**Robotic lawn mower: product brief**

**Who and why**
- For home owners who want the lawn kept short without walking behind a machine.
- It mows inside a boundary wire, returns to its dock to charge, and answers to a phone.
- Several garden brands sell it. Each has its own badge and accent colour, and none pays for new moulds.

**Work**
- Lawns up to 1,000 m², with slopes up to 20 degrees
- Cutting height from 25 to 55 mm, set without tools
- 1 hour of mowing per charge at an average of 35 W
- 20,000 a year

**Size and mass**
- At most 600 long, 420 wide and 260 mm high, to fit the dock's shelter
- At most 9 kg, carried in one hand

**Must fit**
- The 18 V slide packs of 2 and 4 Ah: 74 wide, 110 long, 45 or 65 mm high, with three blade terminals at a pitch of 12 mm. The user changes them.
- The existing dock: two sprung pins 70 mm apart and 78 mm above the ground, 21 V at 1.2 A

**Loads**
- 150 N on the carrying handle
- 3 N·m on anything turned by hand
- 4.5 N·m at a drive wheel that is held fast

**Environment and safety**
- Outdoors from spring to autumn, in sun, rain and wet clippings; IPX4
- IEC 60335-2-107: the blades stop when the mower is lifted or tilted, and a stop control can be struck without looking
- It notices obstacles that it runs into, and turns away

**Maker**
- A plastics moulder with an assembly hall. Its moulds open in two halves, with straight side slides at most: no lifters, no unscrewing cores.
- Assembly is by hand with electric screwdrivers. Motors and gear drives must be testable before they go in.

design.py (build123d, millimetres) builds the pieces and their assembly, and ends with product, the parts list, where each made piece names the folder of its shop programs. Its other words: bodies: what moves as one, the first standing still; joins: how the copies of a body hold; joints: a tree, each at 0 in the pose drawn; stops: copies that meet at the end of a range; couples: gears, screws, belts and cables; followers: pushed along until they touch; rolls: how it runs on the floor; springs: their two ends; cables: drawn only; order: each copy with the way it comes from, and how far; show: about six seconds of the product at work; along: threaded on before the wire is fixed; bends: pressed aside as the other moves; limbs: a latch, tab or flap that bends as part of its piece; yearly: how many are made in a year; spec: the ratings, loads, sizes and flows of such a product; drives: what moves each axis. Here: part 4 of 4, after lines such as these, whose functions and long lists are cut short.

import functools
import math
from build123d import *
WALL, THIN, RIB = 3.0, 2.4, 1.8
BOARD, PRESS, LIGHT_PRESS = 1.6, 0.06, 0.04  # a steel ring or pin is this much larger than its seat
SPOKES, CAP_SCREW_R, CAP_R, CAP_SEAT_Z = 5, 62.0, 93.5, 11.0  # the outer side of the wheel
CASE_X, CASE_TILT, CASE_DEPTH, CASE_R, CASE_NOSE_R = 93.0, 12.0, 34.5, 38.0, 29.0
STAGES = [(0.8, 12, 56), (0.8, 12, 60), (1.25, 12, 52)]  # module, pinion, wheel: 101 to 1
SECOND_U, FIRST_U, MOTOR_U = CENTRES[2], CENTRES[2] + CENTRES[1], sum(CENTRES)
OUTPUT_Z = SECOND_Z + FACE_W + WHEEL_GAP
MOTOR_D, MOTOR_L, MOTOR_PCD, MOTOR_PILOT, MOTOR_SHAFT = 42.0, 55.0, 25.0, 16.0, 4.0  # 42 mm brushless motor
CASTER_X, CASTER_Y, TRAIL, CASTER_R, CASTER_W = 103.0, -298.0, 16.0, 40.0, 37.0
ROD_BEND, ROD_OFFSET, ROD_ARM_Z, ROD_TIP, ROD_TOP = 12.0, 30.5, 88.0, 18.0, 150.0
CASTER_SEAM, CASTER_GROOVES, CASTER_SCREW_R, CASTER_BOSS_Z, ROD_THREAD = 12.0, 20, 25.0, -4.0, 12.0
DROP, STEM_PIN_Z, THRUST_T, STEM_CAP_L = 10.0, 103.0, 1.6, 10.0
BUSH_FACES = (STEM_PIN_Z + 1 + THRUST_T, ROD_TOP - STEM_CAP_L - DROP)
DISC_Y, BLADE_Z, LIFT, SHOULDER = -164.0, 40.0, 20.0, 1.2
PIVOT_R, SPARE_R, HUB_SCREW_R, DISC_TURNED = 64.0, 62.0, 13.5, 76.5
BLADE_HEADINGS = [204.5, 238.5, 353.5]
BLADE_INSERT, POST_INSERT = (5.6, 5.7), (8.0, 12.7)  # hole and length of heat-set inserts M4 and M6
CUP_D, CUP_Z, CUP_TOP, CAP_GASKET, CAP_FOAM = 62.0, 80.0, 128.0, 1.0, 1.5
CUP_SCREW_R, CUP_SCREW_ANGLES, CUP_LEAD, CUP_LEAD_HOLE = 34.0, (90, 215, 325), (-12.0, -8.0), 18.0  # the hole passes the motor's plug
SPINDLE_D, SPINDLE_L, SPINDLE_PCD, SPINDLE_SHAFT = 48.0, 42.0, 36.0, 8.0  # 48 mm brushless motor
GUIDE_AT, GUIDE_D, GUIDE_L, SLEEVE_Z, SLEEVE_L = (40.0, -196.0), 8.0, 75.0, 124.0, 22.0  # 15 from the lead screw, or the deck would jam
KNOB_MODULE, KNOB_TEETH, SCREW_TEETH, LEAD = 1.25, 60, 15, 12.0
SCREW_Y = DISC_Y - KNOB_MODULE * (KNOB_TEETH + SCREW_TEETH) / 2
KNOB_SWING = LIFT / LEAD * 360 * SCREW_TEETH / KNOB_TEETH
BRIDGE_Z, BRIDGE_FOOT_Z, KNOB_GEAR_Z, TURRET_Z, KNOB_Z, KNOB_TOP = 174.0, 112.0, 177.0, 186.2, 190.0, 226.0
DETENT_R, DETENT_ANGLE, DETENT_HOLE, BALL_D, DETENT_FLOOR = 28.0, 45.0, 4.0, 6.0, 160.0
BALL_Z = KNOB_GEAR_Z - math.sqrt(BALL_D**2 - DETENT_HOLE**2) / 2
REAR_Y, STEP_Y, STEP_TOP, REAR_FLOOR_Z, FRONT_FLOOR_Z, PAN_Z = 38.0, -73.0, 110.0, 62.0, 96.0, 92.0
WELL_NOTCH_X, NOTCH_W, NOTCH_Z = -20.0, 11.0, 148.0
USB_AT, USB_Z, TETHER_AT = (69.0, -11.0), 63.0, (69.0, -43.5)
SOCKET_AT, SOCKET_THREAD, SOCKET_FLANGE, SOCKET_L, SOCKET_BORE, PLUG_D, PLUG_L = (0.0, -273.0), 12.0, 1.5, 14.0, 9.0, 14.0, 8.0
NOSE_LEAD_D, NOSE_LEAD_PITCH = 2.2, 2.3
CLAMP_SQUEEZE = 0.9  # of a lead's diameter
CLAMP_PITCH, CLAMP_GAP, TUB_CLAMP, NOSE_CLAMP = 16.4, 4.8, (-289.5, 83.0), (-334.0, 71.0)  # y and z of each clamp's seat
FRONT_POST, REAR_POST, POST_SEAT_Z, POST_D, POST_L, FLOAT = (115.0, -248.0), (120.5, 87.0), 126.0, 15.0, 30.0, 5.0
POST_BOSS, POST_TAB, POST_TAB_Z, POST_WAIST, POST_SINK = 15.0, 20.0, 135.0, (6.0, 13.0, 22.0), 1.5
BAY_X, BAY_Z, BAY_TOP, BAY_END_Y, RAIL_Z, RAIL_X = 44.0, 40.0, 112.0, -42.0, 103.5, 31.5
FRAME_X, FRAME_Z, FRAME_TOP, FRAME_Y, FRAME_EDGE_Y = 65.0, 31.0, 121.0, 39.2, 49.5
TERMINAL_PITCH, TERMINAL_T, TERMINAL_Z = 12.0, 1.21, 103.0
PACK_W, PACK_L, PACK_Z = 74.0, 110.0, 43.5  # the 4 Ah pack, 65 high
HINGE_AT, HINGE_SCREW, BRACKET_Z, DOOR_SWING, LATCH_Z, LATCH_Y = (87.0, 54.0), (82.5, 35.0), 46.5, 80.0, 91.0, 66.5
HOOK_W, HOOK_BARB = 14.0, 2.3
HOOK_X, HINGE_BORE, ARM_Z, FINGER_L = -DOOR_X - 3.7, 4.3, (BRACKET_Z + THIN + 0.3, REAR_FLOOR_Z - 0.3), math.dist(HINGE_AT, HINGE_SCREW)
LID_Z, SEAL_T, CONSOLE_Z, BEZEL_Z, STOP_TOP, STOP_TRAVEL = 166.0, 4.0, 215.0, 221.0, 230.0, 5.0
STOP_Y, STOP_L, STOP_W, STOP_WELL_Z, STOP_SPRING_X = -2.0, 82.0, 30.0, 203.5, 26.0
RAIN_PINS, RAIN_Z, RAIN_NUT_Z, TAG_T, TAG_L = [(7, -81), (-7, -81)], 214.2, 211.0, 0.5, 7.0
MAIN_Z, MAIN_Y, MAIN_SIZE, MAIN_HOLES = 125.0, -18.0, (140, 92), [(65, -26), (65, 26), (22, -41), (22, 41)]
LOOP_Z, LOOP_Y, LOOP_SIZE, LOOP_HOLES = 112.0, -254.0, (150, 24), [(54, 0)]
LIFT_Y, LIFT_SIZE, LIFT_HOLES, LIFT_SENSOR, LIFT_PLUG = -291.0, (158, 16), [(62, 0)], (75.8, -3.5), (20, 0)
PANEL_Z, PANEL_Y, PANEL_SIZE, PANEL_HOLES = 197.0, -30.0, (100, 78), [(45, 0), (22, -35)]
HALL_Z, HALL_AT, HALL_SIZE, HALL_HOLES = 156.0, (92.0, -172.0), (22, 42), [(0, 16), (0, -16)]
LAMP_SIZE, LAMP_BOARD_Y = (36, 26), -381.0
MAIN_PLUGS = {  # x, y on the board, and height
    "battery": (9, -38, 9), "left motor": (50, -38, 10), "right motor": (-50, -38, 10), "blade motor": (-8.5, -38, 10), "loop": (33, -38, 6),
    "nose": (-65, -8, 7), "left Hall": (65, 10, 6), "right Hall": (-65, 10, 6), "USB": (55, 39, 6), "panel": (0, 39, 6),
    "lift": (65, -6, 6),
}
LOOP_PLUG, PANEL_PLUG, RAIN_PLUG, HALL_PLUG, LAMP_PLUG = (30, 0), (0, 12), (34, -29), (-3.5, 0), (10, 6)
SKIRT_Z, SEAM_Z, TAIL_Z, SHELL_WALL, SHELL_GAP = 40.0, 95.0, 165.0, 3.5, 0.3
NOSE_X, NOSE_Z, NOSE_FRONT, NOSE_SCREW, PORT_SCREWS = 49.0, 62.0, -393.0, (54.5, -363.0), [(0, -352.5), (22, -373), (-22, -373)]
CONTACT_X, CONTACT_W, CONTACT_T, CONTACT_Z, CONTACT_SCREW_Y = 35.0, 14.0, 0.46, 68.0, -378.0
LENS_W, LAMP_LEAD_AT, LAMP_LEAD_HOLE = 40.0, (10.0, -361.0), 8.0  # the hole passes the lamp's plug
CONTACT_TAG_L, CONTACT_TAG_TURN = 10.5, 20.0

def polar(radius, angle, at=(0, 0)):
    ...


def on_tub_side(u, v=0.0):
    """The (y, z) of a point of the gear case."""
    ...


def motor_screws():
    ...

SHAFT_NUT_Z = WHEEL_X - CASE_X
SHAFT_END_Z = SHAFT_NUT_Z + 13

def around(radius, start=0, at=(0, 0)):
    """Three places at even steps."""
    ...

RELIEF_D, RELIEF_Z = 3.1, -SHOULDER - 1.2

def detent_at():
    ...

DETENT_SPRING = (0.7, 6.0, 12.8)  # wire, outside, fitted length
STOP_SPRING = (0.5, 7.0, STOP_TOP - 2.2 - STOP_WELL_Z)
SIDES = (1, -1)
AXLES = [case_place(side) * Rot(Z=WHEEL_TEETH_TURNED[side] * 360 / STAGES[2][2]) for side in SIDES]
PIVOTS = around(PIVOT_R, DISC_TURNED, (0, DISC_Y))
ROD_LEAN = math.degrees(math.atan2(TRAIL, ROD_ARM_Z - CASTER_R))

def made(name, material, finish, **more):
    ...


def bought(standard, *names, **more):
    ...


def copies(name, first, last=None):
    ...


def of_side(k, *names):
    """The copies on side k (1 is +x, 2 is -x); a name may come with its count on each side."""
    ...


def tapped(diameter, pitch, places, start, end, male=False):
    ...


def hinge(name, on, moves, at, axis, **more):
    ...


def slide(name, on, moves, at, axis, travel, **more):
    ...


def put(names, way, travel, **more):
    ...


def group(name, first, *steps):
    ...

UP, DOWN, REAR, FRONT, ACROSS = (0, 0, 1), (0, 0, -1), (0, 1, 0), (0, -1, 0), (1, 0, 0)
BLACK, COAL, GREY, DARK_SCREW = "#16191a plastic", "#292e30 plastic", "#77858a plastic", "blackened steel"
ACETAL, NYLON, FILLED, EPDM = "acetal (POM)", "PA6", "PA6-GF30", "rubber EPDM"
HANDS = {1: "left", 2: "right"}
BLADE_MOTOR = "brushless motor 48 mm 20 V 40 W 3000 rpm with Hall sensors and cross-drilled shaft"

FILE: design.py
pieces = {
    **made("Tub", "ASA", COAL), **made("Lid", "ASA", COAL), **made("Handle", "ASA", COAL), **made("Board holder", "ASA", COAL),
    **made("Lid seal", "foam", "black foam"), **made("Well seal", "foam", "black foam"), **made("Well grommet", EPDM, "black rubber"),
    **made("Bezel", "ASA", GREY), **made("Keypad", "silicone", "#d9dcd8 rubber"), **made("Stop button", "ASA", "#c8241c plastic"),
    **made("Stop spring", "stainless steel 304", "stainless steel"),
    **made("Rain pin", "stainless steel 304", "stainless steel", threads=tapped(3, 0.5, [(0, 0)], -1, -8, True)),
    **made("USB cap", EPDM, "#2c3132 rubber"), **made("Cable clamp", NYLON, "#a6a7a4 plastic"), **made("Post holder", FILLED, COAL),
    **made("Battery bay", "ASA", COAL),
    **made("Bay gasket", "foam", "black foam"),
    **made("Door seal", "foam", "black foam"),
    **made("Door", "PC", "#30383c plastic"),
    **made("Hinge bracket", FILLED, COAL), **made("Terminal", "brass C260", "tin", set=True),
    **made("Gear case", FILLED, "#2e2f2e plastic"), **made("Gear cover", FILLED, "#2e2f2e plastic"), **made("Case gasket", "foam", "black foam"),
    **made("Motor pinion", "brass C360", "brass"),
    **made("First gear", ACETAL, "white plastic"),
    **made("Second gear", "alloy steel 42CrMo4", "steel"),
    **made("Output gear", ACETAL, "white plastic"),
    **made("Wheel shaft", "stainless steel 303", "stainless steel", threads=tapped(8, 1.25, [(0, 0)], SHAFT_NUT_Z + 1.5, SHAFT_END_Z, True)),
    **made("Wheel", "ASA", "#2d3233 plastic"), **made("Wheel sleeve", "brass C360", "brass"), **made("Hub cap", "ASA", GREY),
    **made(
        "Caster rod",
        "mild steel S235",
        "zinc steel",
        threads=[
            *tapped(8, 1.25, [(0, 0)], ROD_TOP - ROD_THREAD, ROD_TOP, True),
            {"male": True, "d": 8, "pitch": 1.25, "from": [ROD_TIP - ROD_THREAD, TRAIL, CASTER_R], "to": [ROD_TIP, TRAIL, CASTER_R]},
        ],
    ),
    **made("Caster wheel", "ASA", "#393a39 plastic"), **made("Caster cap", "ASA", "#393a39 plastic"),
    **made("Stem cap", FILLED, BLACK, threads=tapped(8, 1.25, [(0, 0)], ROD_TOP - STEM_CAP_L, ROD_TOP)),
    **made("Motor cup", FILLED, BLACK), **made("Cup wiper", EPDM, "black rubber"),
    **made("Cup cap", FILLED, BLACK),
    **made("Cup gasket", "foam", "black foam"),
    **made("Guard", "PP", "#2b2e2d plastic"),
    **made("Disc hub", "aluminium A380", "black paint"),
    **made("Disc", FILLED, "#262b2a plastic"),
    **made("Blade", "stainless steel 420", "stainless steel"),
    **made("Blade screw", "bolt steel 23MnB4", "zinc steel", threads=tapped(4, 0.7, [(0, 0)], RELIEF_Z, -8, True)),
    **made("Bridge", FILLED, BLACK),
    **made("Knob gear", ACETAL, "white plastic"),
    **made("Screw pinion", ACETAL, "white plastic"),
    **made("Knob", "ASA", GREY),
    **made("Detent spring", "stainless steel 304", "stainless steel"),
    **made("Shell", "ASA", BLACK), **made("Bumper", "ASA", GREY), **made("Nose block", "ASA", COAL), **made("Port cover", "ASA", GREY),
    **made("Lamp lens", "PC", "clear"),
    **made("Charge contact", "phosphor bronze", "nickel"),
    **made("Main board", "FR4", "green"),
    **made("Loop board", "FR4", "green"),
    **made("Lift board", "FR4", "green"),
    **made("Panel board", "FR4", "green"),

    **made("Hall board", "FR4", "green"),
    **made("Lamp board", "FR4", "white"),
    **bought(
        "TAPPING 3.5x9.5", "Handle screw", "Tether screw", "Hub cap screw", "Guard screw", "Bridge screw", "Gear screw",
        "Holder screw", "Lid screw", "Post holder screw", "Nose screw", finish=DARK_SCREW,
    ),
    **bought("TAPPING 3.5x13", "Case screw", "Well screw", "Knob screw", "Lid side screw", "Bumper screw", finish=DARK_SCREW),
    **bought(
        "TAPPING 2.9x9.5", "Caster cap screw", "Cup screw", "Lead nut screw", "Bay screw", "Hinge screw", "Main board screw",
        "Loop board screw", "Panel screw", "Hall screw", "Lift board screw", "Bezel screw", "Contact screw", "Port screw", "Clamp screw",
        finish=DARK_SCREW,
    ),
    **bought("TAPPING 2.9x13", "Cover screw", finish=DARK_SCREW),
    **bought("ISO7045 M3x6", "Wheel motor screw"),
    **bought("ISO7045 M4x10", "Blade motor screw"),
    **bought("ISO7045 M4x8", "Disc screw", finish="zinc steel"),
    **bought("ISO7045 M6x10", "Post screw", finish="zinc steel"),
    **bought("coiled spring pin ISO8750 3x18", "Hub pin", material="stainless steel", finish="stainless steel", grams=0.7),
    **bought("ISO4035 M12x1", "Socket nut"),
    **bought("ISO7040 M8", "Wheel nut", "Caster nut"),
    **bought("ISO4032 M3", "Rain nut"),
    **bought("ISO7089 M8", "Wheel washer"), **bought("ISO7089 M8", "Stem washer", finish="stainless steel"),
    **bought("washer ISO7093 4", "Tether washer", "Gear washer", material="stainless steel", finish="stainless steel", grams=0.8),
    **bought("solder tag M3", "Rain tag", material="brass", finish="tin", grams=0.2),
    **bought("ring terminal M3", "Contact tag", material="brass", finish="tin", grams=0.2),
    **bought(
        "heat-set insert M4x5.7 for a 5.6 hole", "Blade insert", material="brass", finish="brass", grams=0.7,
        threads=tapped(4, 0.7, [(0, 0)], 0, -BLADE_INSERT[1]),
    ),
    **bought(
        "heat-set insert M6x12.7 for an 8 hole", "Post insert", material="brass", finish="brass", grams=2.8,
        threads=tapped(6, 1, [(0, 0)], 0, -POST_INSERT[1]),
    ),
    **bought("BALL 6", "Detent ball"),
    **bought("MAGNET 8x5", "Stop magnet"),
    **bought("MAGNET 8x3", "Shell magnet"),
    **bought("MAGNET 15x5", "Lift magnet"),
    **bought("ORING 48x2", "Case O-ring"),
    **bought("NYLON M4", "Sealing washer", "Case washer", "Well washer", "Knob washer"), **bought("NYLON M3", "Rain washer"),  # each seals the screw that it lies under
    **bought("hardened dowel ISO8734 5x35", "Second dowel", material="bearing steel 100Cr6", finish="steel", grams=5.4),
    **bought("spring pin ISO8752 4x20", "Cross pin", material="spring steel", finish=DARK_SCREW, grams=1.3),
    **bought("ISO2338 4x35", "First dowel"), **bought("ISO2338 4x24", "Hinge pin"), **bought("ISO2338 8x75", "Guide rod", finish="stainless steel"),
    **bought("spring pin ISO8752 2x12", "Stem pin", "Caster pin", material="stainless steel", finish="stainless steel", grams=0.2),
    **bought("flanged polymer plain bush 8x10x9.5", "Stem bush", material="acetal", finish="#4a4d4f plastic", grams=0.6),
    **bought("oil-filled bronze bush 5x8x20", "Gear bush", material="bronze", finish="bronze", grams=4),
    **bought("spacer sleeve 8.2x12x6", "Caster spacer", material="steel", finish="zinc steel", grams=3),
    **bought("ball bearing 6001-2RS", "Axle bearing", "Axle bearing ring", material="steel", finish="steel"),
    **bought("ball bearing 608-2RS", "Caster bearing", "Caster bearing ring", material="steel", finish="steel"),
    **bought("rotary shaft seal 12x22x5 NBR", "Axle seal", material="rubber NBR", finish="black rubber", grams=3),
    **bought("rotary shaft seal 8x16x5 NBR", "Spindle seal", material="rubber NBR", finish="black rubber", grams=2),
    **bought(
        "sealed keyed 6-way panel socket 2 A with gasket and lead", "Nose socket", material="PA6", finish="black plastic", grams=6,
        threads=tapped(SOCKET_THREAD, 1, [(0, 0)], 0, SOCKET_L, True),
    ),
    **bought("sealed keyed 6-way angled push-in plug 2 A", "Nose plug", material="PVC", finish="black plastic", grams=4),
    **bought("split rubber grommet for an 18 hole and a 5 lead", "Cup grommet", material=EPDM, finish="black rubber", grams=1.7),
    **bought("self-adhesive breather membrane 18.5 on a polyester backing", "Breather", material="PET", finish="white plastic", grams=0.1),
    **bought("sealed USB-A socket with lead", "USB socket", material="PBT", finish="black plastic", grams=9),
    **bought(
        "brushless motor 42 mm 20 V 15 W 3400 rpm with Hall sensors and knurled shaft",
        "Wheel motor",
        material="steel",
        finish="zinc steel",
        grams=230,
        threads=tapped(3, 0.5, [(x - MOTOR_U, y) for x, y in motor_screws()], 0, -6),
    ),
    **bought(
        "brushless motor 42 mm 20 V 15 W 3400 rpm with Hall sensors and knurled shaft", "Wheel rotor", material="steel", finish="steel",
        grams=90,
    ),
    **bought(
        BLADE_MOTOR, "Blade motor", material="steel", finish="zinc steel", grams=270,
        threads=tapped(4, 0.7, around(SPINDLE_PCD / 2, 90), 0, 8),
    ),
    **bought(BLADE_MOTOR, "Blade rotor", material="steel", finish="steel", grams=120),
    **bought("lead screw Tr8x12 P2 with machined ends and flange nut", "Lead screw", material="stainless steel", finish="stainless steel", grams=26),
    **bought("lead screw Tr8x12 P2 with machined ends and flange nut", "Lead nut", material="brass", finish="brass", grams=12),
    **bought(
        "waisted rubber mount 15x30 M6, male and female", "Post foot", material="rubber NR", finish="black rubber", grams=7,
        threads=tapped(6, 1, [(0, 0)], 0, 9),
    ),
    **bought("waisted rubber mount 15x30 M6, male and female", "Post waist", material="rubber NR", finish="black rubber", grams=2),
    **bought(
        "waisted rubber mount 15x30 M6, male and female", "Post head", material="rubber NR", finish="black rubber", grams=5,
        threads=tapped(6, 1, [(0, 0)], POST_L, POST_L + 8, True),
    ),
    **bought(
        "lithium-ion slide pack 20 V 4 Ah, 10 cells, with protection and thermistor", "Battery pack", material="ABS",
        finish="#202324 plastic", grams=690,
    ),
}

bodies = {
    "chassis": ["Tub-1"],
    "mounts": copies("Post waist", 1, 4),
    "shell": [
        "Shell-1", "Bumper-1", "Nose block-1", "Lamp lens-1", "Lamp board-1", "Port cover-1", "Cable clamp-2", *copies("Clamp screw", 3, 4),
        *copies("Post head", 1, 4), *copies("Post insert", 1, 4), *copies("Shell magnet", 1, 2), *copies("Bumper screw", 1, 8),
        *copies("Nose screw", 1, 2), *copies("Charge contact", 1, 2), *copies("Contact screw", 1, 2), *copies("Port screw", 1, 3),
        *copies("Contact tag", 1, 2),
    ],
    "deck": [
        "Motor cup-1", "Blade motor-1", "Spindle seal-1", "Cup gasket-1", "Cup cap-1", "Cup grommet-1", "Guard-1", "Lead nut-1",
        *copies("Sealing washer", 1, 3), *copies("Blade motor screw", 1, 3), *copies("Cup screw", 1, 3), *copies("Guard screw", 1, 3),
        *copies("Lead nut screw", 1, 2),
    ],
    "disc": [
        "Blade rotor-1", "Disc hub-1", "Hub pin-1", "Disc-1", *copies("Disc screw", 1, 3), *copies("Blade insert", 1, 3),
        *copies("Blade screw", 1, 3),
    ],
    **{f"blade {k}": [f"Blade-{k}"] for k in (1, 2, 3)},
    "knob": ["Knob gear-1", "Gear washer-1", "Gear screw-1", "Knob-1", "Knob washer-1", "Knob screw-1"],
    "lead screw": ["Lead screw-1", "Screw pinion-1"],
    "detent": ["Detent ball-1"],
    "door": ["Door-1"],
    "pack": ["Battery pack-1"],
    "stop button": ["Stop button-1", "Stop magnet-1"],
}
joints = [
    # The shell floats on the shear of its rubber posts, which also centre it
    slide("bump", "chassis", "mounts", (*FRONT_POST, POST_SEAT_Z + POST_WAIST[1]), REAR, (-FLOAT, FLOAT), holds_by=["Post foot-1", "Post waist-1"]),
    slide(
        "side bump", "mounts", "shell", (*FRONT_POST, POST_SEAT_Z + POST_WAIST[2]), ACROSS, (-FLOAT, FLOAT),
        holds_by=["Post waist-1", "Post head-1"],
    ),
    hinge("height knob", "chassis", "knob", (0, DISC_Y, KNOB_GEAR_Z), UP, range=[-KNOB_SWING, KNOB_SWING], holds_by=["Detent ball-1", "Knob gear-1"]),
    hinge("lead screw", "chassis", "lead screw", (0, SCREW_Y, KNOB_GEAR_Z), UP),
    slide("cutting height", "chassis", "deck", (*GUIDE_AT, SLEEVE_Z + SLEEVE_L / 2), UP, (-LIFT, LIFT)),
    slide("detent", "chassis", "detent", (*detent_at(), BALL_Z), UP, (-1, 0)),
    hinge("disc", "deck", "disc", (0, DISC_Y, CUP_Z), UP),
    *(hinge(f"blade {k}", "disc", f"blade {k}", (*at, BLADE_Z), UP) for k, at in enumerate(PIVOTS, 1)),
    hinge(
        "door", "chassis", "door", (*HINGE_AT, BRACKET_Z + 9), DOWN, range=[0, DOOR_SWING], after={"latch": 5},
        holds_by=["Door-1", "Battery bay-1"],
    ),
    slide("pack", "chassis", "pack", (0, 0, RAIL_Z), REAR, (0, PACK_L), after={"latch": 5, "door": DOOR_SWING}, comes_out=True),
    slide("stop button", "chassis", "stop button", (0, STOP_Y, BEZEL_Z), DOWN, (0, STOP_TRAVEL)),
]
couples = [
    {"follows": "lead screw", "drive": "height knob", "ratio": -KNOB_TEETH / SCREW_TEETH, "between": ["Screw pinion-1", "Knob gear-1"]},
    {"follows": "cutting height", "drive": "lead screw", "ratio": -LEAD / 360, "between": ["Lead nut-1", "Lead screw-1"], "unit": True},
]
drives = [{"joint": "disc", "by": ["Blade motor-1", "Blade rotor-1"], "rated": 0.13, "peak": 0.25, "speed": 18000}]

# Shoulders, nuts and covers shut in each bearing, pin and rod that is pressed into a moulding, so none relies on its grip
joins = [
    # Self-adhesive, or bonded with silicone or epoxy
    *([f"Breather-{k}", "Tub-1", "glue"] for k in (1, 2)),
    *([name, "Lid-1", "glue"] for name in ("Lid seal-1", "Well seal-1")),
    *([f"Shell magnet-{k}", "Shell-1", "glue"] for k in (1, 2)),
    *([f"Lift magnet-{k}", f"Stem cap-{k}", "glue"] for k in HANDS),
    ["Stop magnet-1", "Stop button-1", "glue"], ["USB socket-1", "Tub-1", "glue"], ["Door seal-1", "Battery bay-1", "glue"],
    *([f"Blade screw-{k}", f"Blade insert-{k}", "glue"] for k in (1, 2, 3)),
    *([name, "Disc hub-1", "glue"] for name in copies("Disc screw", 1, 3)),
    *([f"Stem cap-{k}", f"Caster rod-{k}", "glue"] for k in HANDS),
    *([name, "Blade motor-1", "glue"] for name in copies("Blade motor screw", 1, 3)),
    *([name, f"Wheel motor-{k}", "glue"] for k in HANDS for name in of_side(k, ("Wheel motor screw", 4))),
    *([f"Post screw-{k}", f"Post foot-{k}", "glue"] for k in (1, 2, 3, 4)),
    *([f"Rain nut-{k}", f"Rain pin-{k}", "glue"] for k in (1, 2)),
    *([f"Blade insert-{k}", "Disc-1", "press"] for k in (1, 2, 3)),
    *([f"Post insert-{k}", "Shell-1", "press"] for k in (1, 2, 3, 4)),
    # Staked and pressed
    *([f"Guide rod-{k}", "Tub-1", "press"] for k in (1, 2)),
    *([f"Terminal-{k}", "Battery bay-1", "stake"] for k in (1, 2, 3)),
    ["Hinge pin-1", "Tub-1", "press"], ["Spindle seal-1", "Motor cup-1", "press"], ["Hub pin-1", "Disc hub-1", "press"],
    ["Hub pin-1", "Blade rotor-1", "press"], ["Nose plug-1", "Nose socket-1", "press"],
    *([f"Wheel-{k}", f"Wheel sleeve-{k}", "overmould"] for k in HANDS),
]
drive_steps, wheel_steps, stem_steps, caster_steps, caster_stops = [], [], [], [], []
for k, side in enumerate(SIDES, 1):
    hand, out, inward = HANDS[k], (side, 0, 0), (-side, 0, 0)
    mine = functools.partial(of_side, k)
    (near_axle, far_axle), (near_ring, far_ring) = mine(("Axle bearing", 2)), mine(("Axle bearing ring", 2))
    (lower_bush, upper_bush), wheel_bearings = mine(("Stem bush", 2)), list(zip(mine(("Caster bearing", 2)), mine(("Caster bearing ring", 2))))
    bodies |= {
        f"{hand} wheel": mine(
            "Wheel", "Wheel sleeve", "Wheel shaft", "Output gear", "Cross pin", ("Axle bearing ring", 2), "Wheel washer", "Wheel nut",
            "Hub cap", ("Hub cap screw", SPOKES),
        ),
        f"{hand} second gear": mine("Second gear", "Gear bush"),
        f"{hand} first gear": mine("First gear"),
        f"{hand} rotor": mine("Wheel rotor", "Motor pinion"),
        f"{hand} swivel": mine(
            "Caster rod", "Stem pin", "Stem washer", "Stem cap", "Lift magnet", ("Caster bearing ring", 2), "Caster spacer",
            "Caster pin", "Caster nut",
        ),
        f"{hand} caster": mine("Caster wheel", ("Caster bearing", 2), "Caster cap", ("Caster cap screw", 3)),
    }
    train = [
        ("wheel", 0, "Output gear"),
        ("second gear", SECOND_U, "Second gear"),
        ("first gear", FIRST_U, "First gear"),
        ("rotor", MOTOR_U, "Motor pinion"),
    ]
    joints += [hinge(f"{hand} {name}", "chassis", f"{hand} {name}", (side * (CASE_X + OUTPUT_Z), *on_tub_side(u)), ACROSS) for name, u, _ in train]
    joints += [
        slide(  # the mower's weight holds the stem up against its lower bush
            f"{hand} swivel", "chassis", f"{hand} swivel", (side * CASTER_X, CASTER_Y, BUSH_FACES[0]), UP, (-DROP, 0), type="turn-slide",
            holds_by="load", lifted=True,
        ),
        hinge(f"{hand} caster", f"{hand} swivel", f"{hand} caster", (side * CASTER_X, CASTER_Y + TRAIL, CASTER_R), ACROSS),
    ]
    caster_stops += [
        {"joint": f"{hand} swivel.slide", "at": at, "between": [*mine(name), bush]}
        for at, name, bush in ((0, "Stem washer", lower_bush), (-DROP, "Stem cap", upper_bush))
    ]
    couples += [
        {"follows": f"{hand} {fast[0]}", "drive": f"{hand} {slow[0]}", "ratio": -wheel / small, "between": mine(fast[2], slow[2])}
        for slow, fast, (_, small, wheel) in zip(train, train[1:], STAGES[::-1])
    ]
    drives.append({"joint": f"{hand} wheel", "by": mine("Wheel motor", "Wheel rotor"), "rated": 3.2, "peak": 4.5, "speed": 200})
    joins += [[*pair, "press"] for pair in (
        mine("Motor pinion", "Wheel rotor"), mine("First dowel", "Gear case"), mine("Second dowel", "Gear case"),
        mine("Cross pin", "Wheel shaft"), mine("Axle seal", "Gear cover"),
        mine("Gear bush", "Second gear"), (near_ring, *mine("Wheel shaft")), (far_ring, *mine("Wheel shaft")),
        mine("Stem pin", "Caster rod"),
        mine("Caster pin", "Caster rod"),
        (lower_bush, "Tub-1"), (upper_bush, "Tub-1"),
        *((outer, *mine("Caster wheel")) for outer, _ in wheel_bearings),
    )]
    pin_way = (AXLES[k - 1] * Pos(X=1)).position - AXLES[k - 1].position
    # Each drive is built, greased and run on the bench; its bearings are pressed onto the shaft, and slip into case and cover
    drive_steps += [
        group(f"{hand} motor", mine("Wheel motor", "Wheel rotor"), put(mine("Motor pinion"), out, 15)),
        group(f"{hand} second gear", mine("Second gear"), put(mine("Gear bush"), out, 25)),
        group(
            f"{hand} shaft", mine("Wheel shaft"), put(mine("Output gear"), inward, 40), put(mine("Cross pin"), pin_way, 30),
            put([near_axle, near_ring], inward, 15), put([far_axle, far_ring], out, 60),
        ),
        group(f"{hand} cover", mine("Gear cover"), put(mine("Axle seal"), out, 10), put(mine("Case gasket"), inward, 20)),
        group(
            f"{hand} drive",
            mine("Gear case"),
            put(mine("First dowel", "Second dowel"), out, 45),
            put(f"@{hand} motor", inward, 30),
            put(mine(("Wheel motor screw", 4)), out, 45),
            put(mine("First gear"), out, 40),
            put(f"@{hand} second gear", out, 40),
            put(f"@{hand} shaft", out, 50),
            put(f"@{hand} cover", out, 70),
            put(mine(("Cover screw", 4)), out, 20),
            put(mine("Case O-ring"), inward, 70),
        ),
        put(f"@{hand} drive", out, 70),
        put(mine(("Case washer", 3)), inward, 15),
        put(mine(("Case screw", 3)), inward, 20),
    ]
    wheel_steps += [
        group(f"{hand} wheel", mine("Wheel sleeve"), put(mine("Wheel"), out, 45)),
        put(f"@{hand} wheel", out, 45),
        put(mine("Wheel washer"), out, 25),
        put(mine("Wheel nut"), out, 25),
        put(mine("Hub cap"), out, 20),
        put(mine(("Hub cap screw", SPOKES)), out, 20),
    ]
    stem_steps += [
        put(lower_bush, DOWN, 15),
        put(upper_bush, UP, 45),
        group(
            f"{hand} rod", mine("Caster rod"), put(mine("Stem pin"), ACROSS, 15), put(mine("Caster pin"), (0, *polar(1, ROD_LEAN - 90)), 15),
            put(mine("Stem washer"), UP, 55),
        ),
        put(f"@{hand} rod", DOWN, 60),
        put(mine("Stem cap"), UP, 35),
        put(mine("Lift magnet"), UP, 20),
    ]
    caster_steps[:0] = [
        group(
            f"{hand} caster", mine("Caster wheel"), put(list(wheel_bearings[0]), (-1, 0, 0), 20), put(mine("Caster spacer"), ACROSS, 20),
            put(list(wheel_bearings[1]), ACROSS, 20),
        ),
        put(f"@{hand} caster", ACROSS, 45),
        put(mine("Caster nut"), ACROSS, 20),
        put(mine("Caster cap"), ACROSS, 30),
        put(mine(("Caster cap screw", 3)), ACROSS, 35),
    ]

order = [
    {"put": ["Tub-1"]},
    put(copies("Breather", 1, 2), DOWN, 10),
    put("Nose socket-1", DOWN, 25),
    put("Socket nut-1", UP, 80),
    put("Cup wiper-1", DOWN, 15),
    put("USB socket-1", UP, 110),
    put("Hinge pin-1", DOWN, 30),
    *drive_steps,
    *stem_steps,
    put(copies("Guide rod", 1, 2), UP, 80),
    group(
        "spindle",
        "Motor cup-1",
        put("Spindle seal-1", DOWN, 20),
        put(["Blade motor-1", "Blade rotor-1"], UP, 95),
        put(copies("Sealing washer", 1, 3), DOWN, 20),
        put(copies("Blade motor screw", 1, 3), DOWN, 30),
        put("Cup gasket-1", UP, 25),
        put("Cup cap-1", UP, 25),
        put("Cup grommet-1", UP, 20),
        put(copies("Cup screw", 1, 3), UP, 30),
        put("Disc hub-1", DOWN, 25),
        put("Hub pin-1", (*polar(1, DISC_TURNED + 180), 0), 45),
        put(["Lead screw-1", "Lead nut-1"], UP, 55),
        put(copies("Lead nut screw", 1, 2), UP, 70),
    ),
    put("@spindle", UP, 130),
    put("Well grommet-1", UP, 25),
    group(
        "bridge", "Bridge-1", put("Detent spring-1", UP, 30), put("Detent ball-1", UP, 20), put("Knob gear-1", UP, 15),
        put("Gear washer-1", DOWN, 70), put("Gear screw-1", DOWN, 80),
    ),
    put("@bridge", UP, 80),
    put(copies("Bridge screw", 1, 4), UP, 90),
    put("Screw pinion-1", UP, 15),
    group("bay", "Battery bay-1", put(copies("Terminal", 1, 3), REAR, 125), put("Bay gasket-1", FRONT, 95), put("Door seal-1", REAR, 30)),
    put("@bay", REAR, 180),
    put(copies("Bay screw", 1, 4), REAR, 40),
    put("Board holder-1", UP, 100),
    put(copies("Holder screw", 1, 4), UP, 100),
    put(["Main board-1", "Loop board-1"], UP, 70),
    put(copies("Main board screw", 1, 8) + copies("Loop board screw", 1, 2), UP, 70),
    group("stop", "Stop button-1", put("Stop magnet-1", DOWN, 10)),
    group(
        "lid",
        "Lid-1",
        put(copies("Rain washer", 1, 2), UP, 10),
        put(copies("Rain pin", 1, 2), UP, 15),
        put(copies("Rain tag", 1, 2), DOWN, 60),
        put(copies("Rain nut", 1, 2), DOWN, 60),
        put(["Panel board-1", "Lift board-1", *copies("Hall board", 1, 2)], DOWN, 50),
        put(copies("Panel screw", 1, 4) + copies("Hall screw", 1, 4) + copies("Lift board screw", 1, 2), DOWN, 60),
        put(["Lid seal-1", "Well seal-1"], DOWN, 15),
        put(["Keypad-1", *copies("Stop spring", 1, 2)], UP, 25),
        put("@stop", UP, 30),
        put("Bezel-1", UP, 25),
        put(copies("Bezel screw", 1, 4), UP, 25),
    ),
    put("@lid", UP, 60),
    put(copies("Well washer", 1, 4), UP, 20),
    put(copies("Lid screw", 1, 16) + copies("Well screw", 1, 4), UP, 20),
    put(copies("Lid side screw", 1, 2), DOWN, 30),
    put("Knob-1", UP, 25),
    put("Knob washer-1", UP, 30),
    put("Knob screw-1", UP, 40),
    put(["Handle-1", "USB cap-1", *copies("Post holder", 1, 2)], DOWN, 60),
    put("Tether washer-1", DOWN, 20),
    put([*copies("Handle screw", 1, 4), *copies("Post holder screw", 1, 2), "Tether screw-1"], DOWN, 50),
    group(
        "shell",
        "Shell-1",
        put(copies("Post insert", 1, 4) + copies("Shell magnet", 1, 2), DOWN, 20),
        put(copies("Post head", 1, 4) + copies("Post waist", 1, 4) + copies("Post foot", 1, 4), DOWN, 20),
    ),
    put("@shell", UP, 200),
    put(copies("Post screw", 1, 4), DOWN, 130),
    *caster_steps,
    group(
        "nose",
        "Nose block-1",
        put(["Lamp lens-1", "Lamp board-1", *copies("Charge contact", 1, 2)], DOWN, 35),
        put(copies("Contact tag", 1, 2), DOWN, 15),
        put(copies("Contact screw", 1, 2), DOWN, 25),
        put("Port cover-1", DOWN, 10),
        put(copies("Port screw", 1, 3), DOWN, 15),
        put("Cable clamp-2", DOWN, 20),
        put(copies("Clamp screw", 3, 4), DOWN, 25),
    ),
    group("bumper", "Bumper-1", put("@nose", REAR, 100), put(copies("Nose screw", 1, 2), DOWN, 70)),
    put("@bumper", DOWN, 135),
    put(copies("Bumper screw", 1, 8), DOWN, 110),
    put("Nose plug-1", DOWN, 100),
    put("Cable clamp-1", DOWN, 20),
    put(copies("Clamp screw", 1, 2), DOWN, 20),
    put("Guard-1", DOWN, 80),
    put(copies("Guard screw", 1, 3), DOWN, 50),
    group(
        "disc", "Disc-1", put(copies("Blade insert", 1, 3), DOWN, 12), put(copies("Blade", 1, 3), DOWN, 10),
        put(copies("Blade screw", 1, 3), DOWN, 15),
    ),
    put("@disc", DOWN, 40),
    put(copies("Disc screw", 1, 3), DOWN, 35),
    *wheel_steps,
    put("Battery pack-1", REAR, 180),
    put("Door-1", DOWN, 100, turn={"at": [*HINGE_AT, BRACKET_Z], "axis": DOWN, "angle": DOOR_SWING / 2}),
    put("Hinge bracket-1", DOWN, 20),
    put("Hinge screw-1", DOWN, 20),
]


def lead(diameter, colour, **runs):
    """A cable through the corners listed for each body, bent at three diameters or more where its runs allow."""
    route = [(body, Vector(corner)) for body, corners in runs.items() for corner in corners]
    legs = [end - start for (_, start), (_, end) in zip(route, route[1:])]
    wanted = [0, *(3.2 * diameter * math.tan(math.radians(a.get_angle(b)) / 2) for a, b in zip(legs, legs[1:])), 0]
    room = [1, *(min(1, leg.length / ((a + b) or 1)) for leg, a, b in zip(legs, wanted, wanted[1:])), 1]
    through = []
    for k, leg in enumerate(legs):
        for end, sign in ((k, 1), (k + 1, -1)):
            body, corner = route[end]
            point = corner + leg.normalized() * (sign * wanted[end] * min(room[end : end + 2]))
            if not through or math.dist(through[-1][1], point) > 1:
                through.append([body, [round(v, 2) for v in point], [round(v, 3) for v in leg.normalized()]])
    return {"d": diameter, "finish": f"{colour} plastic", "through": through}


def plug(name, top, dx=0.0, dy=0.0):
    """The way up from a socket of the main board."""
    x, y, height = MAIN_PLUGS[name]
    return [(x + dx, MAIN_Y + y + dy, z) for z in (MAIN_Z + BOARD + height, top)]


def lead_x(k):
    return (k - 1.5) * NOSE_LEAD_PITCH


def gripped(k, clamp, y):
    """A point of a nose lead in line with its place under a clamp."""
    return (lead_x(k), y, clamp[1] + CLAMP_GAP - CLAMP_SQUEEZE * NOSE_LEAD_D / 2)


def from_plug(k, y):
    """The way of one nose lead from its plug through the tub's clamp."""
    return [gripped(k, TUB_CLAMP, SOCKET_AT[1] - PLUG_D / 2 - 2), gripped(k, TUB_CLAMP, y)]


def to_contact(side, z, dx):
    """The way round a boss of the nose block to the tag of a charge contact."""
    x, y = polar(CONTACT_TAG_L - dx, 180 + CONTACT_TAG_TURN, (CONTACT_X, CONTACT_SCREW_Y))
    return [(side * 23, -367.2, z), (side * 28.5, -373.5, z - 1), (side * x, y, z - 2), (side * x, y, CONTACT_Z - CONTACT_T)]


*CHARGE_SPLITS, SENSE_SPLIT = (gripped(k, NOSE_CLAMP, NOSE_CLAMP[0] - 6) for k in (0, 1, 2))
MOTOR_END = (CASE_X - MOTOR_L, on_tub_side(MOTOR_U)[0] - 6, on_tub_side(MOTOR_U)[1] + 12)
WELL_WAY, CUP_WAY = (WELL_NOTCH_X, NOTCH_Z + NOTCH_W / 2), (CUP_LEAD[0], DISC_Y + CUP_LEAD[1])

# Rails:
#   pack 18 V (21 V full), 8 A peak: three battery leads (plus, thermistor, minus) and a 10 A fuse
#   charge 21 V, 1.2 A: the dock's adapter holds this current and then this voltage; contacts, nose plug, a 2 A fuse, a diode, a shunt
#     and a MOSFET, which the controller opens when the current tapers off or runs too high
#   system 18 V, 0.4 A: pack or dock, each through a diode, behind a MOSFET that the on/off key or the dock turns on and the controller holds
#   5 V, 1 A: step-down converter on the system rail, for the motors' Hall sensors, the USB socket and the lamp
#   3.3 V, 0.3 A: linear regulator, for controller, radio, tilt sensor, run latch and the small boards
#   12 V, 0.1 A: linear regulator on the pack, for the three motor controllers; it stays on through a stop or a reset, so that they brake
#   drives 18 V, 8 A peak: the pack rail behind a MOSFET that needs both the run latch and the controller
# Loads and sensors:
#   wheel motors 1 A (1.5 A peak) and blade motor 2.7 A (5 A peak): an MC33035 controller and six MOSFETs each; one 8-core cable each;
#     they brake unless both the run latch and the controller release them, and only once their upper MOSFETs are off;
#     their 5 V tachometer lines are divided to 3.2 V;
#     an amplifier on the blade motor's shunt gives the controller its current, at 0.4 V an ampere
#   stop button: two normally closed channels on the panel board; the first clears the run latch, which only the start key sets again,
#     the second goes to the controller; an open lead or a lost magnet is a stop; keys, lights and rain pins share the panel cable
#   lift: two Hall sensors on the lift board, each beside a caster's magnet (3.9 mT standing, 0.5 mT hanging), by the lift cable;
#     either one, or a sudden tilt when the tail is raised by the handle, brakes the disc
#   bump: a Hall board under each shell magnet (4.5 mT, and 0.5 mT for each mm of push); boundary wire: the loop board's two coils;
#     each to an analogue input by its own cable
#   contact voltage: the sense lead; lamp: a low-side MOSFET and the lamp lead; USB socket: its own lead
cables = [
    *(
        lead(
            2.4,
            colour,
            chassis=[
                (k * TERMINAL_PITCH, BAY_END_Y - 11, TERMINAL_Z),
                *((k * 4 + x, -79, z) for x, z in ((k * 8, TERMINAL_Z), (MAIN_PLUGS["battery"][0], 150))),
                *plug("battery", 150, k * 3.96)[::-1],
            ],
        )
        for k, colour in ((-1, "red"), (0, "yellow"), (1, "black"))
    ),
    *(
        lead(
            5,
            "black",
            chassis=[(side * MOTOR_END[0], *MOTOR_END[1:]), (side * 20, *MOTOR_END[1:]), (side * 21, -66, 159), *plug(f"{hand} motor", 159)[::-1]],
        )
        for side, hand in zip(SIDES, HANDS.values())
    ),
    lead(
        5,
        "black",
        deck=[(*CUP_WAY, CUP_Z + WALL + SPINDLE_L), (*CUP_WAY, 150), (16, -190, 150)],
        chassis=[(14, -152, 154.5), (WELL_WAY[0], -150, WELL_WAY[1]), (WELL_WAY[0], -100, WELL_WAY[1]), *plug("blade motor", 156)[::-1]],
    ),
    lead(
        3.5,
        "grey",
        chassis=[*plug("loop", 150), (74, -90, 151), (72, LOOP_Y, 140), (LOOP_PLUG[0], LOOP_Y, 140), (LOOP_PLUG[0], LOOP_Y, LOOP_Z + BOARD + 6)],
    ),
    *(
        lead(
            3.6,
            "grey",
            chassis=[
                *plug(f"{hand} Hall", 157), (side * 64, -120, 157), (side * 64, HALL_AT[1], HALL_Z + 4),
                (side * (HALL_AT[0] - 9), HALL_AT[1], HALL_Z + 4),
            ],
        )
        for side, hand in zip(SIDES, HANDS.values())
    ),
    lead(
        3.5,
        "grey",
        chassis=[
            *plug("lift", 151), (80, -60, 151), (80, -122, 151), (78, -145, 145), (77, -255, 145), (LIFT_PLUG[0] + 25, LIFT_Y, 138),
            *((LIFT_PLUG[0], LIFT_Y + LIFT_PLUG[1], z) for z in (138, HALL_Z - 6)),
        ],
    ),
    lead(4, "black", chassis=[(*USB_AT, USB_Z + 20.5), (*USB_AT, 94), (78, USB_AT[1], 110), (78, USB_AT[1], 151), *plug("USB", 151)[::-1]]),
    # The panel's lead lies in a loop, so the lid lifts far enough to reach its plug
    lead(
        5,
        "grey",
        chassis=[
            *plug("panel", 166), (-44, 16, 173), (-44, -54, 173), (0, -54, 173),
            *((PANEL_PLUG[0], PANEL_Y + PANEL_PLUG[1], z) for z in (173, PANEL_Z - 6)),
        ],
    ),
    *(
        lead(
            1.4,
            "blue",
            chassis=[
                (x, y + TAG_L, RAIN_NUT_Z - TAG_T),
                (x, y + TAG_L, 184 - x / 7),
                *((RAIN_PLUG[0] + x / 7, PANEL_Y + RAIN_PLUG[1], z) for z in (184 - x / 7, PANEL_Z - 6)),
            ],
        )
        for x, y in RAIN_PINS
    ),
    lead(5, "black", chassis=[*plug("nose", 152), (-72, -75, 150), (-72, -245, 142), (*SOCKET_AT, 132), (*SOCKET_AT, PAN_Z + SOCKET_L)]),
    # The nose leads end in one plug under the tub, and hang slack between their clamps for the shell's float
    # The two charge cores (0.5 mm2, fine-stranded) run side by side in a sleeve each, so they bend on four diameters at a bump
    *(
        lead(NOSE_LEAD_D, "black", chassis=from_plug(k, -298.5), shell=[(lead_x(k), -312, 65), gripped(k, NOSE_CLAMP, -327.5), split])
        for k, split in enumerate(CHARGE_SPLITS)
    ),
    lead(NOSE_LEAD_D, "black", chassis=from_plug(2, -296), shell=[(11, -312, 68), gripped(2, NOSE_CLAMP, -327), SENSE_SPLIT]),
    lead(
        NOSE_LEAD_D,
        "black",
        chassis=from_plug(3, -295),
        shell=[
            (33, -321, SEAM_Z + 3),
            (33, -338, SEAM_Z + 6),
            (*LAMP_LEAD_AT, SEAM_Z + 8),
            (*LAMP_LEAD_AT, NOSE_Z + LAMP_SIZE[1] / 2 + LAMP_PLUG[1]),
            (LAMP_PLUG[0], LAMP_BOARD_Y + 6, NOSE_Z + LAMP_SIZE[1] / 2 + LAMP_PLUG[1]),
        ],
    ),
    *(
        lead(
            1.8,
            colour,
            shell=[
                split, (split[0] + 0.7, -346, split[2] + side), (side * 15, -342, 77), (side * 22, -328, 81), (side * 23, -338, 91),
                *to_contact(side, 84, 0),
            ],
        )
        for side, colour, split in zip((-1, 1), ("red", "black"), CHARGE_SPLITS)
    ),
    *(
        lead(1, colour, shell=[SENSE_SPLIT, (1, -345, 71), (side * 7, -347.5, 71), (side * 23, -358, 74), *to_contact(side, 74, 1)])
        for side, colour in ((-1, "yellow"), (1, "white"))
    ),
]

product = {
    "name": "Robotic lawn mower",
    "yearly": 20000,
    "pieces": pieces,
    "bodies": bodies,
    "joins": joins,
    "joints": joints,
    "couples": couples,
    "drives": drives,
    "bends": [["Cup wiper-1", "Motor cup-1"]],
    "followers": [{"joint": "detent", "between": ["Detent ball-1", "Knob gear-1"], "toward": 1}],
    "limbs": [
        {
            "name": "latch",
            "of": "Battery bay-1",
            "box": [[HOOK_X - 2.8, FRAME_Y + THIN + 1, LATCH_Z - 8], [HOOK_X + HOOK_BARB + 0.1, LATCH_Y + 7, LATCH_Z + 8]],
            "at": [HOOK_X - 1.1, FRAME_Y + THIN + 1, LATCH_Z],
            "axis": UP,
            "range": [0, 5],
        },
        {
            "name": "USB flap",
            "of": "USB cap-1",
            "box": [[USB_AT[0] - 9, TETHER_AT[1] + 10, REAR_FLOOR_Z - 2], [USB_AT[0] + 9, USB_AT[1] + 23, USB_Z + 3]],
            "at": [USB_AT[0], TETHER_AT[1] + 10, REAR_FLOOR_Z - 1],
            "axis": [-1, 0, 0],
            "range": [0, 90],
        },
    ],
    "stops": [
        *({"joint": joint, "at": side * FLOAT, "between": ["Shell-1", "Tub-1"]} for joint in ("bump", "side bump") for side in SIDES),
        {"joint": "height knob", "at": -KNOB_SWING, "between": ["Motor cup-1", "Tub-1"]},
        {"joint": "height knob", "at": KNOB_SWING, "between": ["Motor cup-1", "Bridge-1"]},
        {"joint": "door", "at": DOOR_SWING, "between": ["Door-1", "Tub-1"]},
        {"joint": "stop button", "at": 0, "between": ["Stop button-1", "Bezel-1"]},
        {"joint": "stop button", "at": STOP_TRAVEL, "between": ["Stop button-1", "Lid-1"]},
        *caster_stops,
    ],
    "springs": [
        {
            "copy": "Detent spring-1",
            "from": ["chassis", [*detent_at(), DETENT_FLOOR]],
            "to": ["detent", [*detent_at(), DETENT_FLOOR + DETENT_SPRING[2]]],
        },
        *(
            {
                "copy": f"Stop spring-{k}",
                "from": ["chassis", [side * STOP_SPRING_X, STOP_Y, STOP_WELL_Z]],
                "to": ["stop button", [side * STOP_SPRING_X, STOP_Y, STOP_WELL_Z + STOP_SPRING[2]]],
            }
            for k, side in enumerate(SIDES, 1)
        ),
    ],
    "rolls": {
        "along": FRONT,
        "wheels": [
            [f"{hand} {name}", f"{piece}-{k}"]
            for k, hand in HANDS.items()
            for name, piece in (("wheel", "Wheel"), ("caster", "Caster wheel"))
        ],
    },
    "cables": cables,
    "order": order,
    "show": [
        {"move": {"height knob": KNOB_SWING}, "seconds": 0.8},
        {"move": {"height knob": -KNOB_SWING / 2}, "seconds": 1},
        {"move": {"disc": 360, **{f"blade {k + 1}": DISC_TURNED + 120 * k - heading for k, heading in enumerate(BLADE_HEADINGS)}}, "seconds": 0.6},
        {"move": {"roll": 350, "disc": 1800}, "seconds": 2, "steady": True},
        {"move": {"bump": FLOAT, "disc": 2000}, "seconds": 0.3, "steady": True},
        {"move": {"bump": 0, "roll": 230, "disc": 2700, "left swivel.turn": 180, "right swivel.turn": -180}, "seconds": 1.1},
        {"move": {"stop button": STOP_TRAVEL}, "seconds": 0.3},
    ],
    "spec": {
        "size": [370, 530, 230], "grams": 8100, "volts": 18, "watts": 35, "ip": 4, "run_hours": 1,
        "loads": [
            {"on": "Handle-1", "newtons": 150, "way": REAR},
            {"joint": "left wheel", "newton_metres": 4.5},
            {"joint": "height knob", "newton_metres": 3},
        ],
    },
}
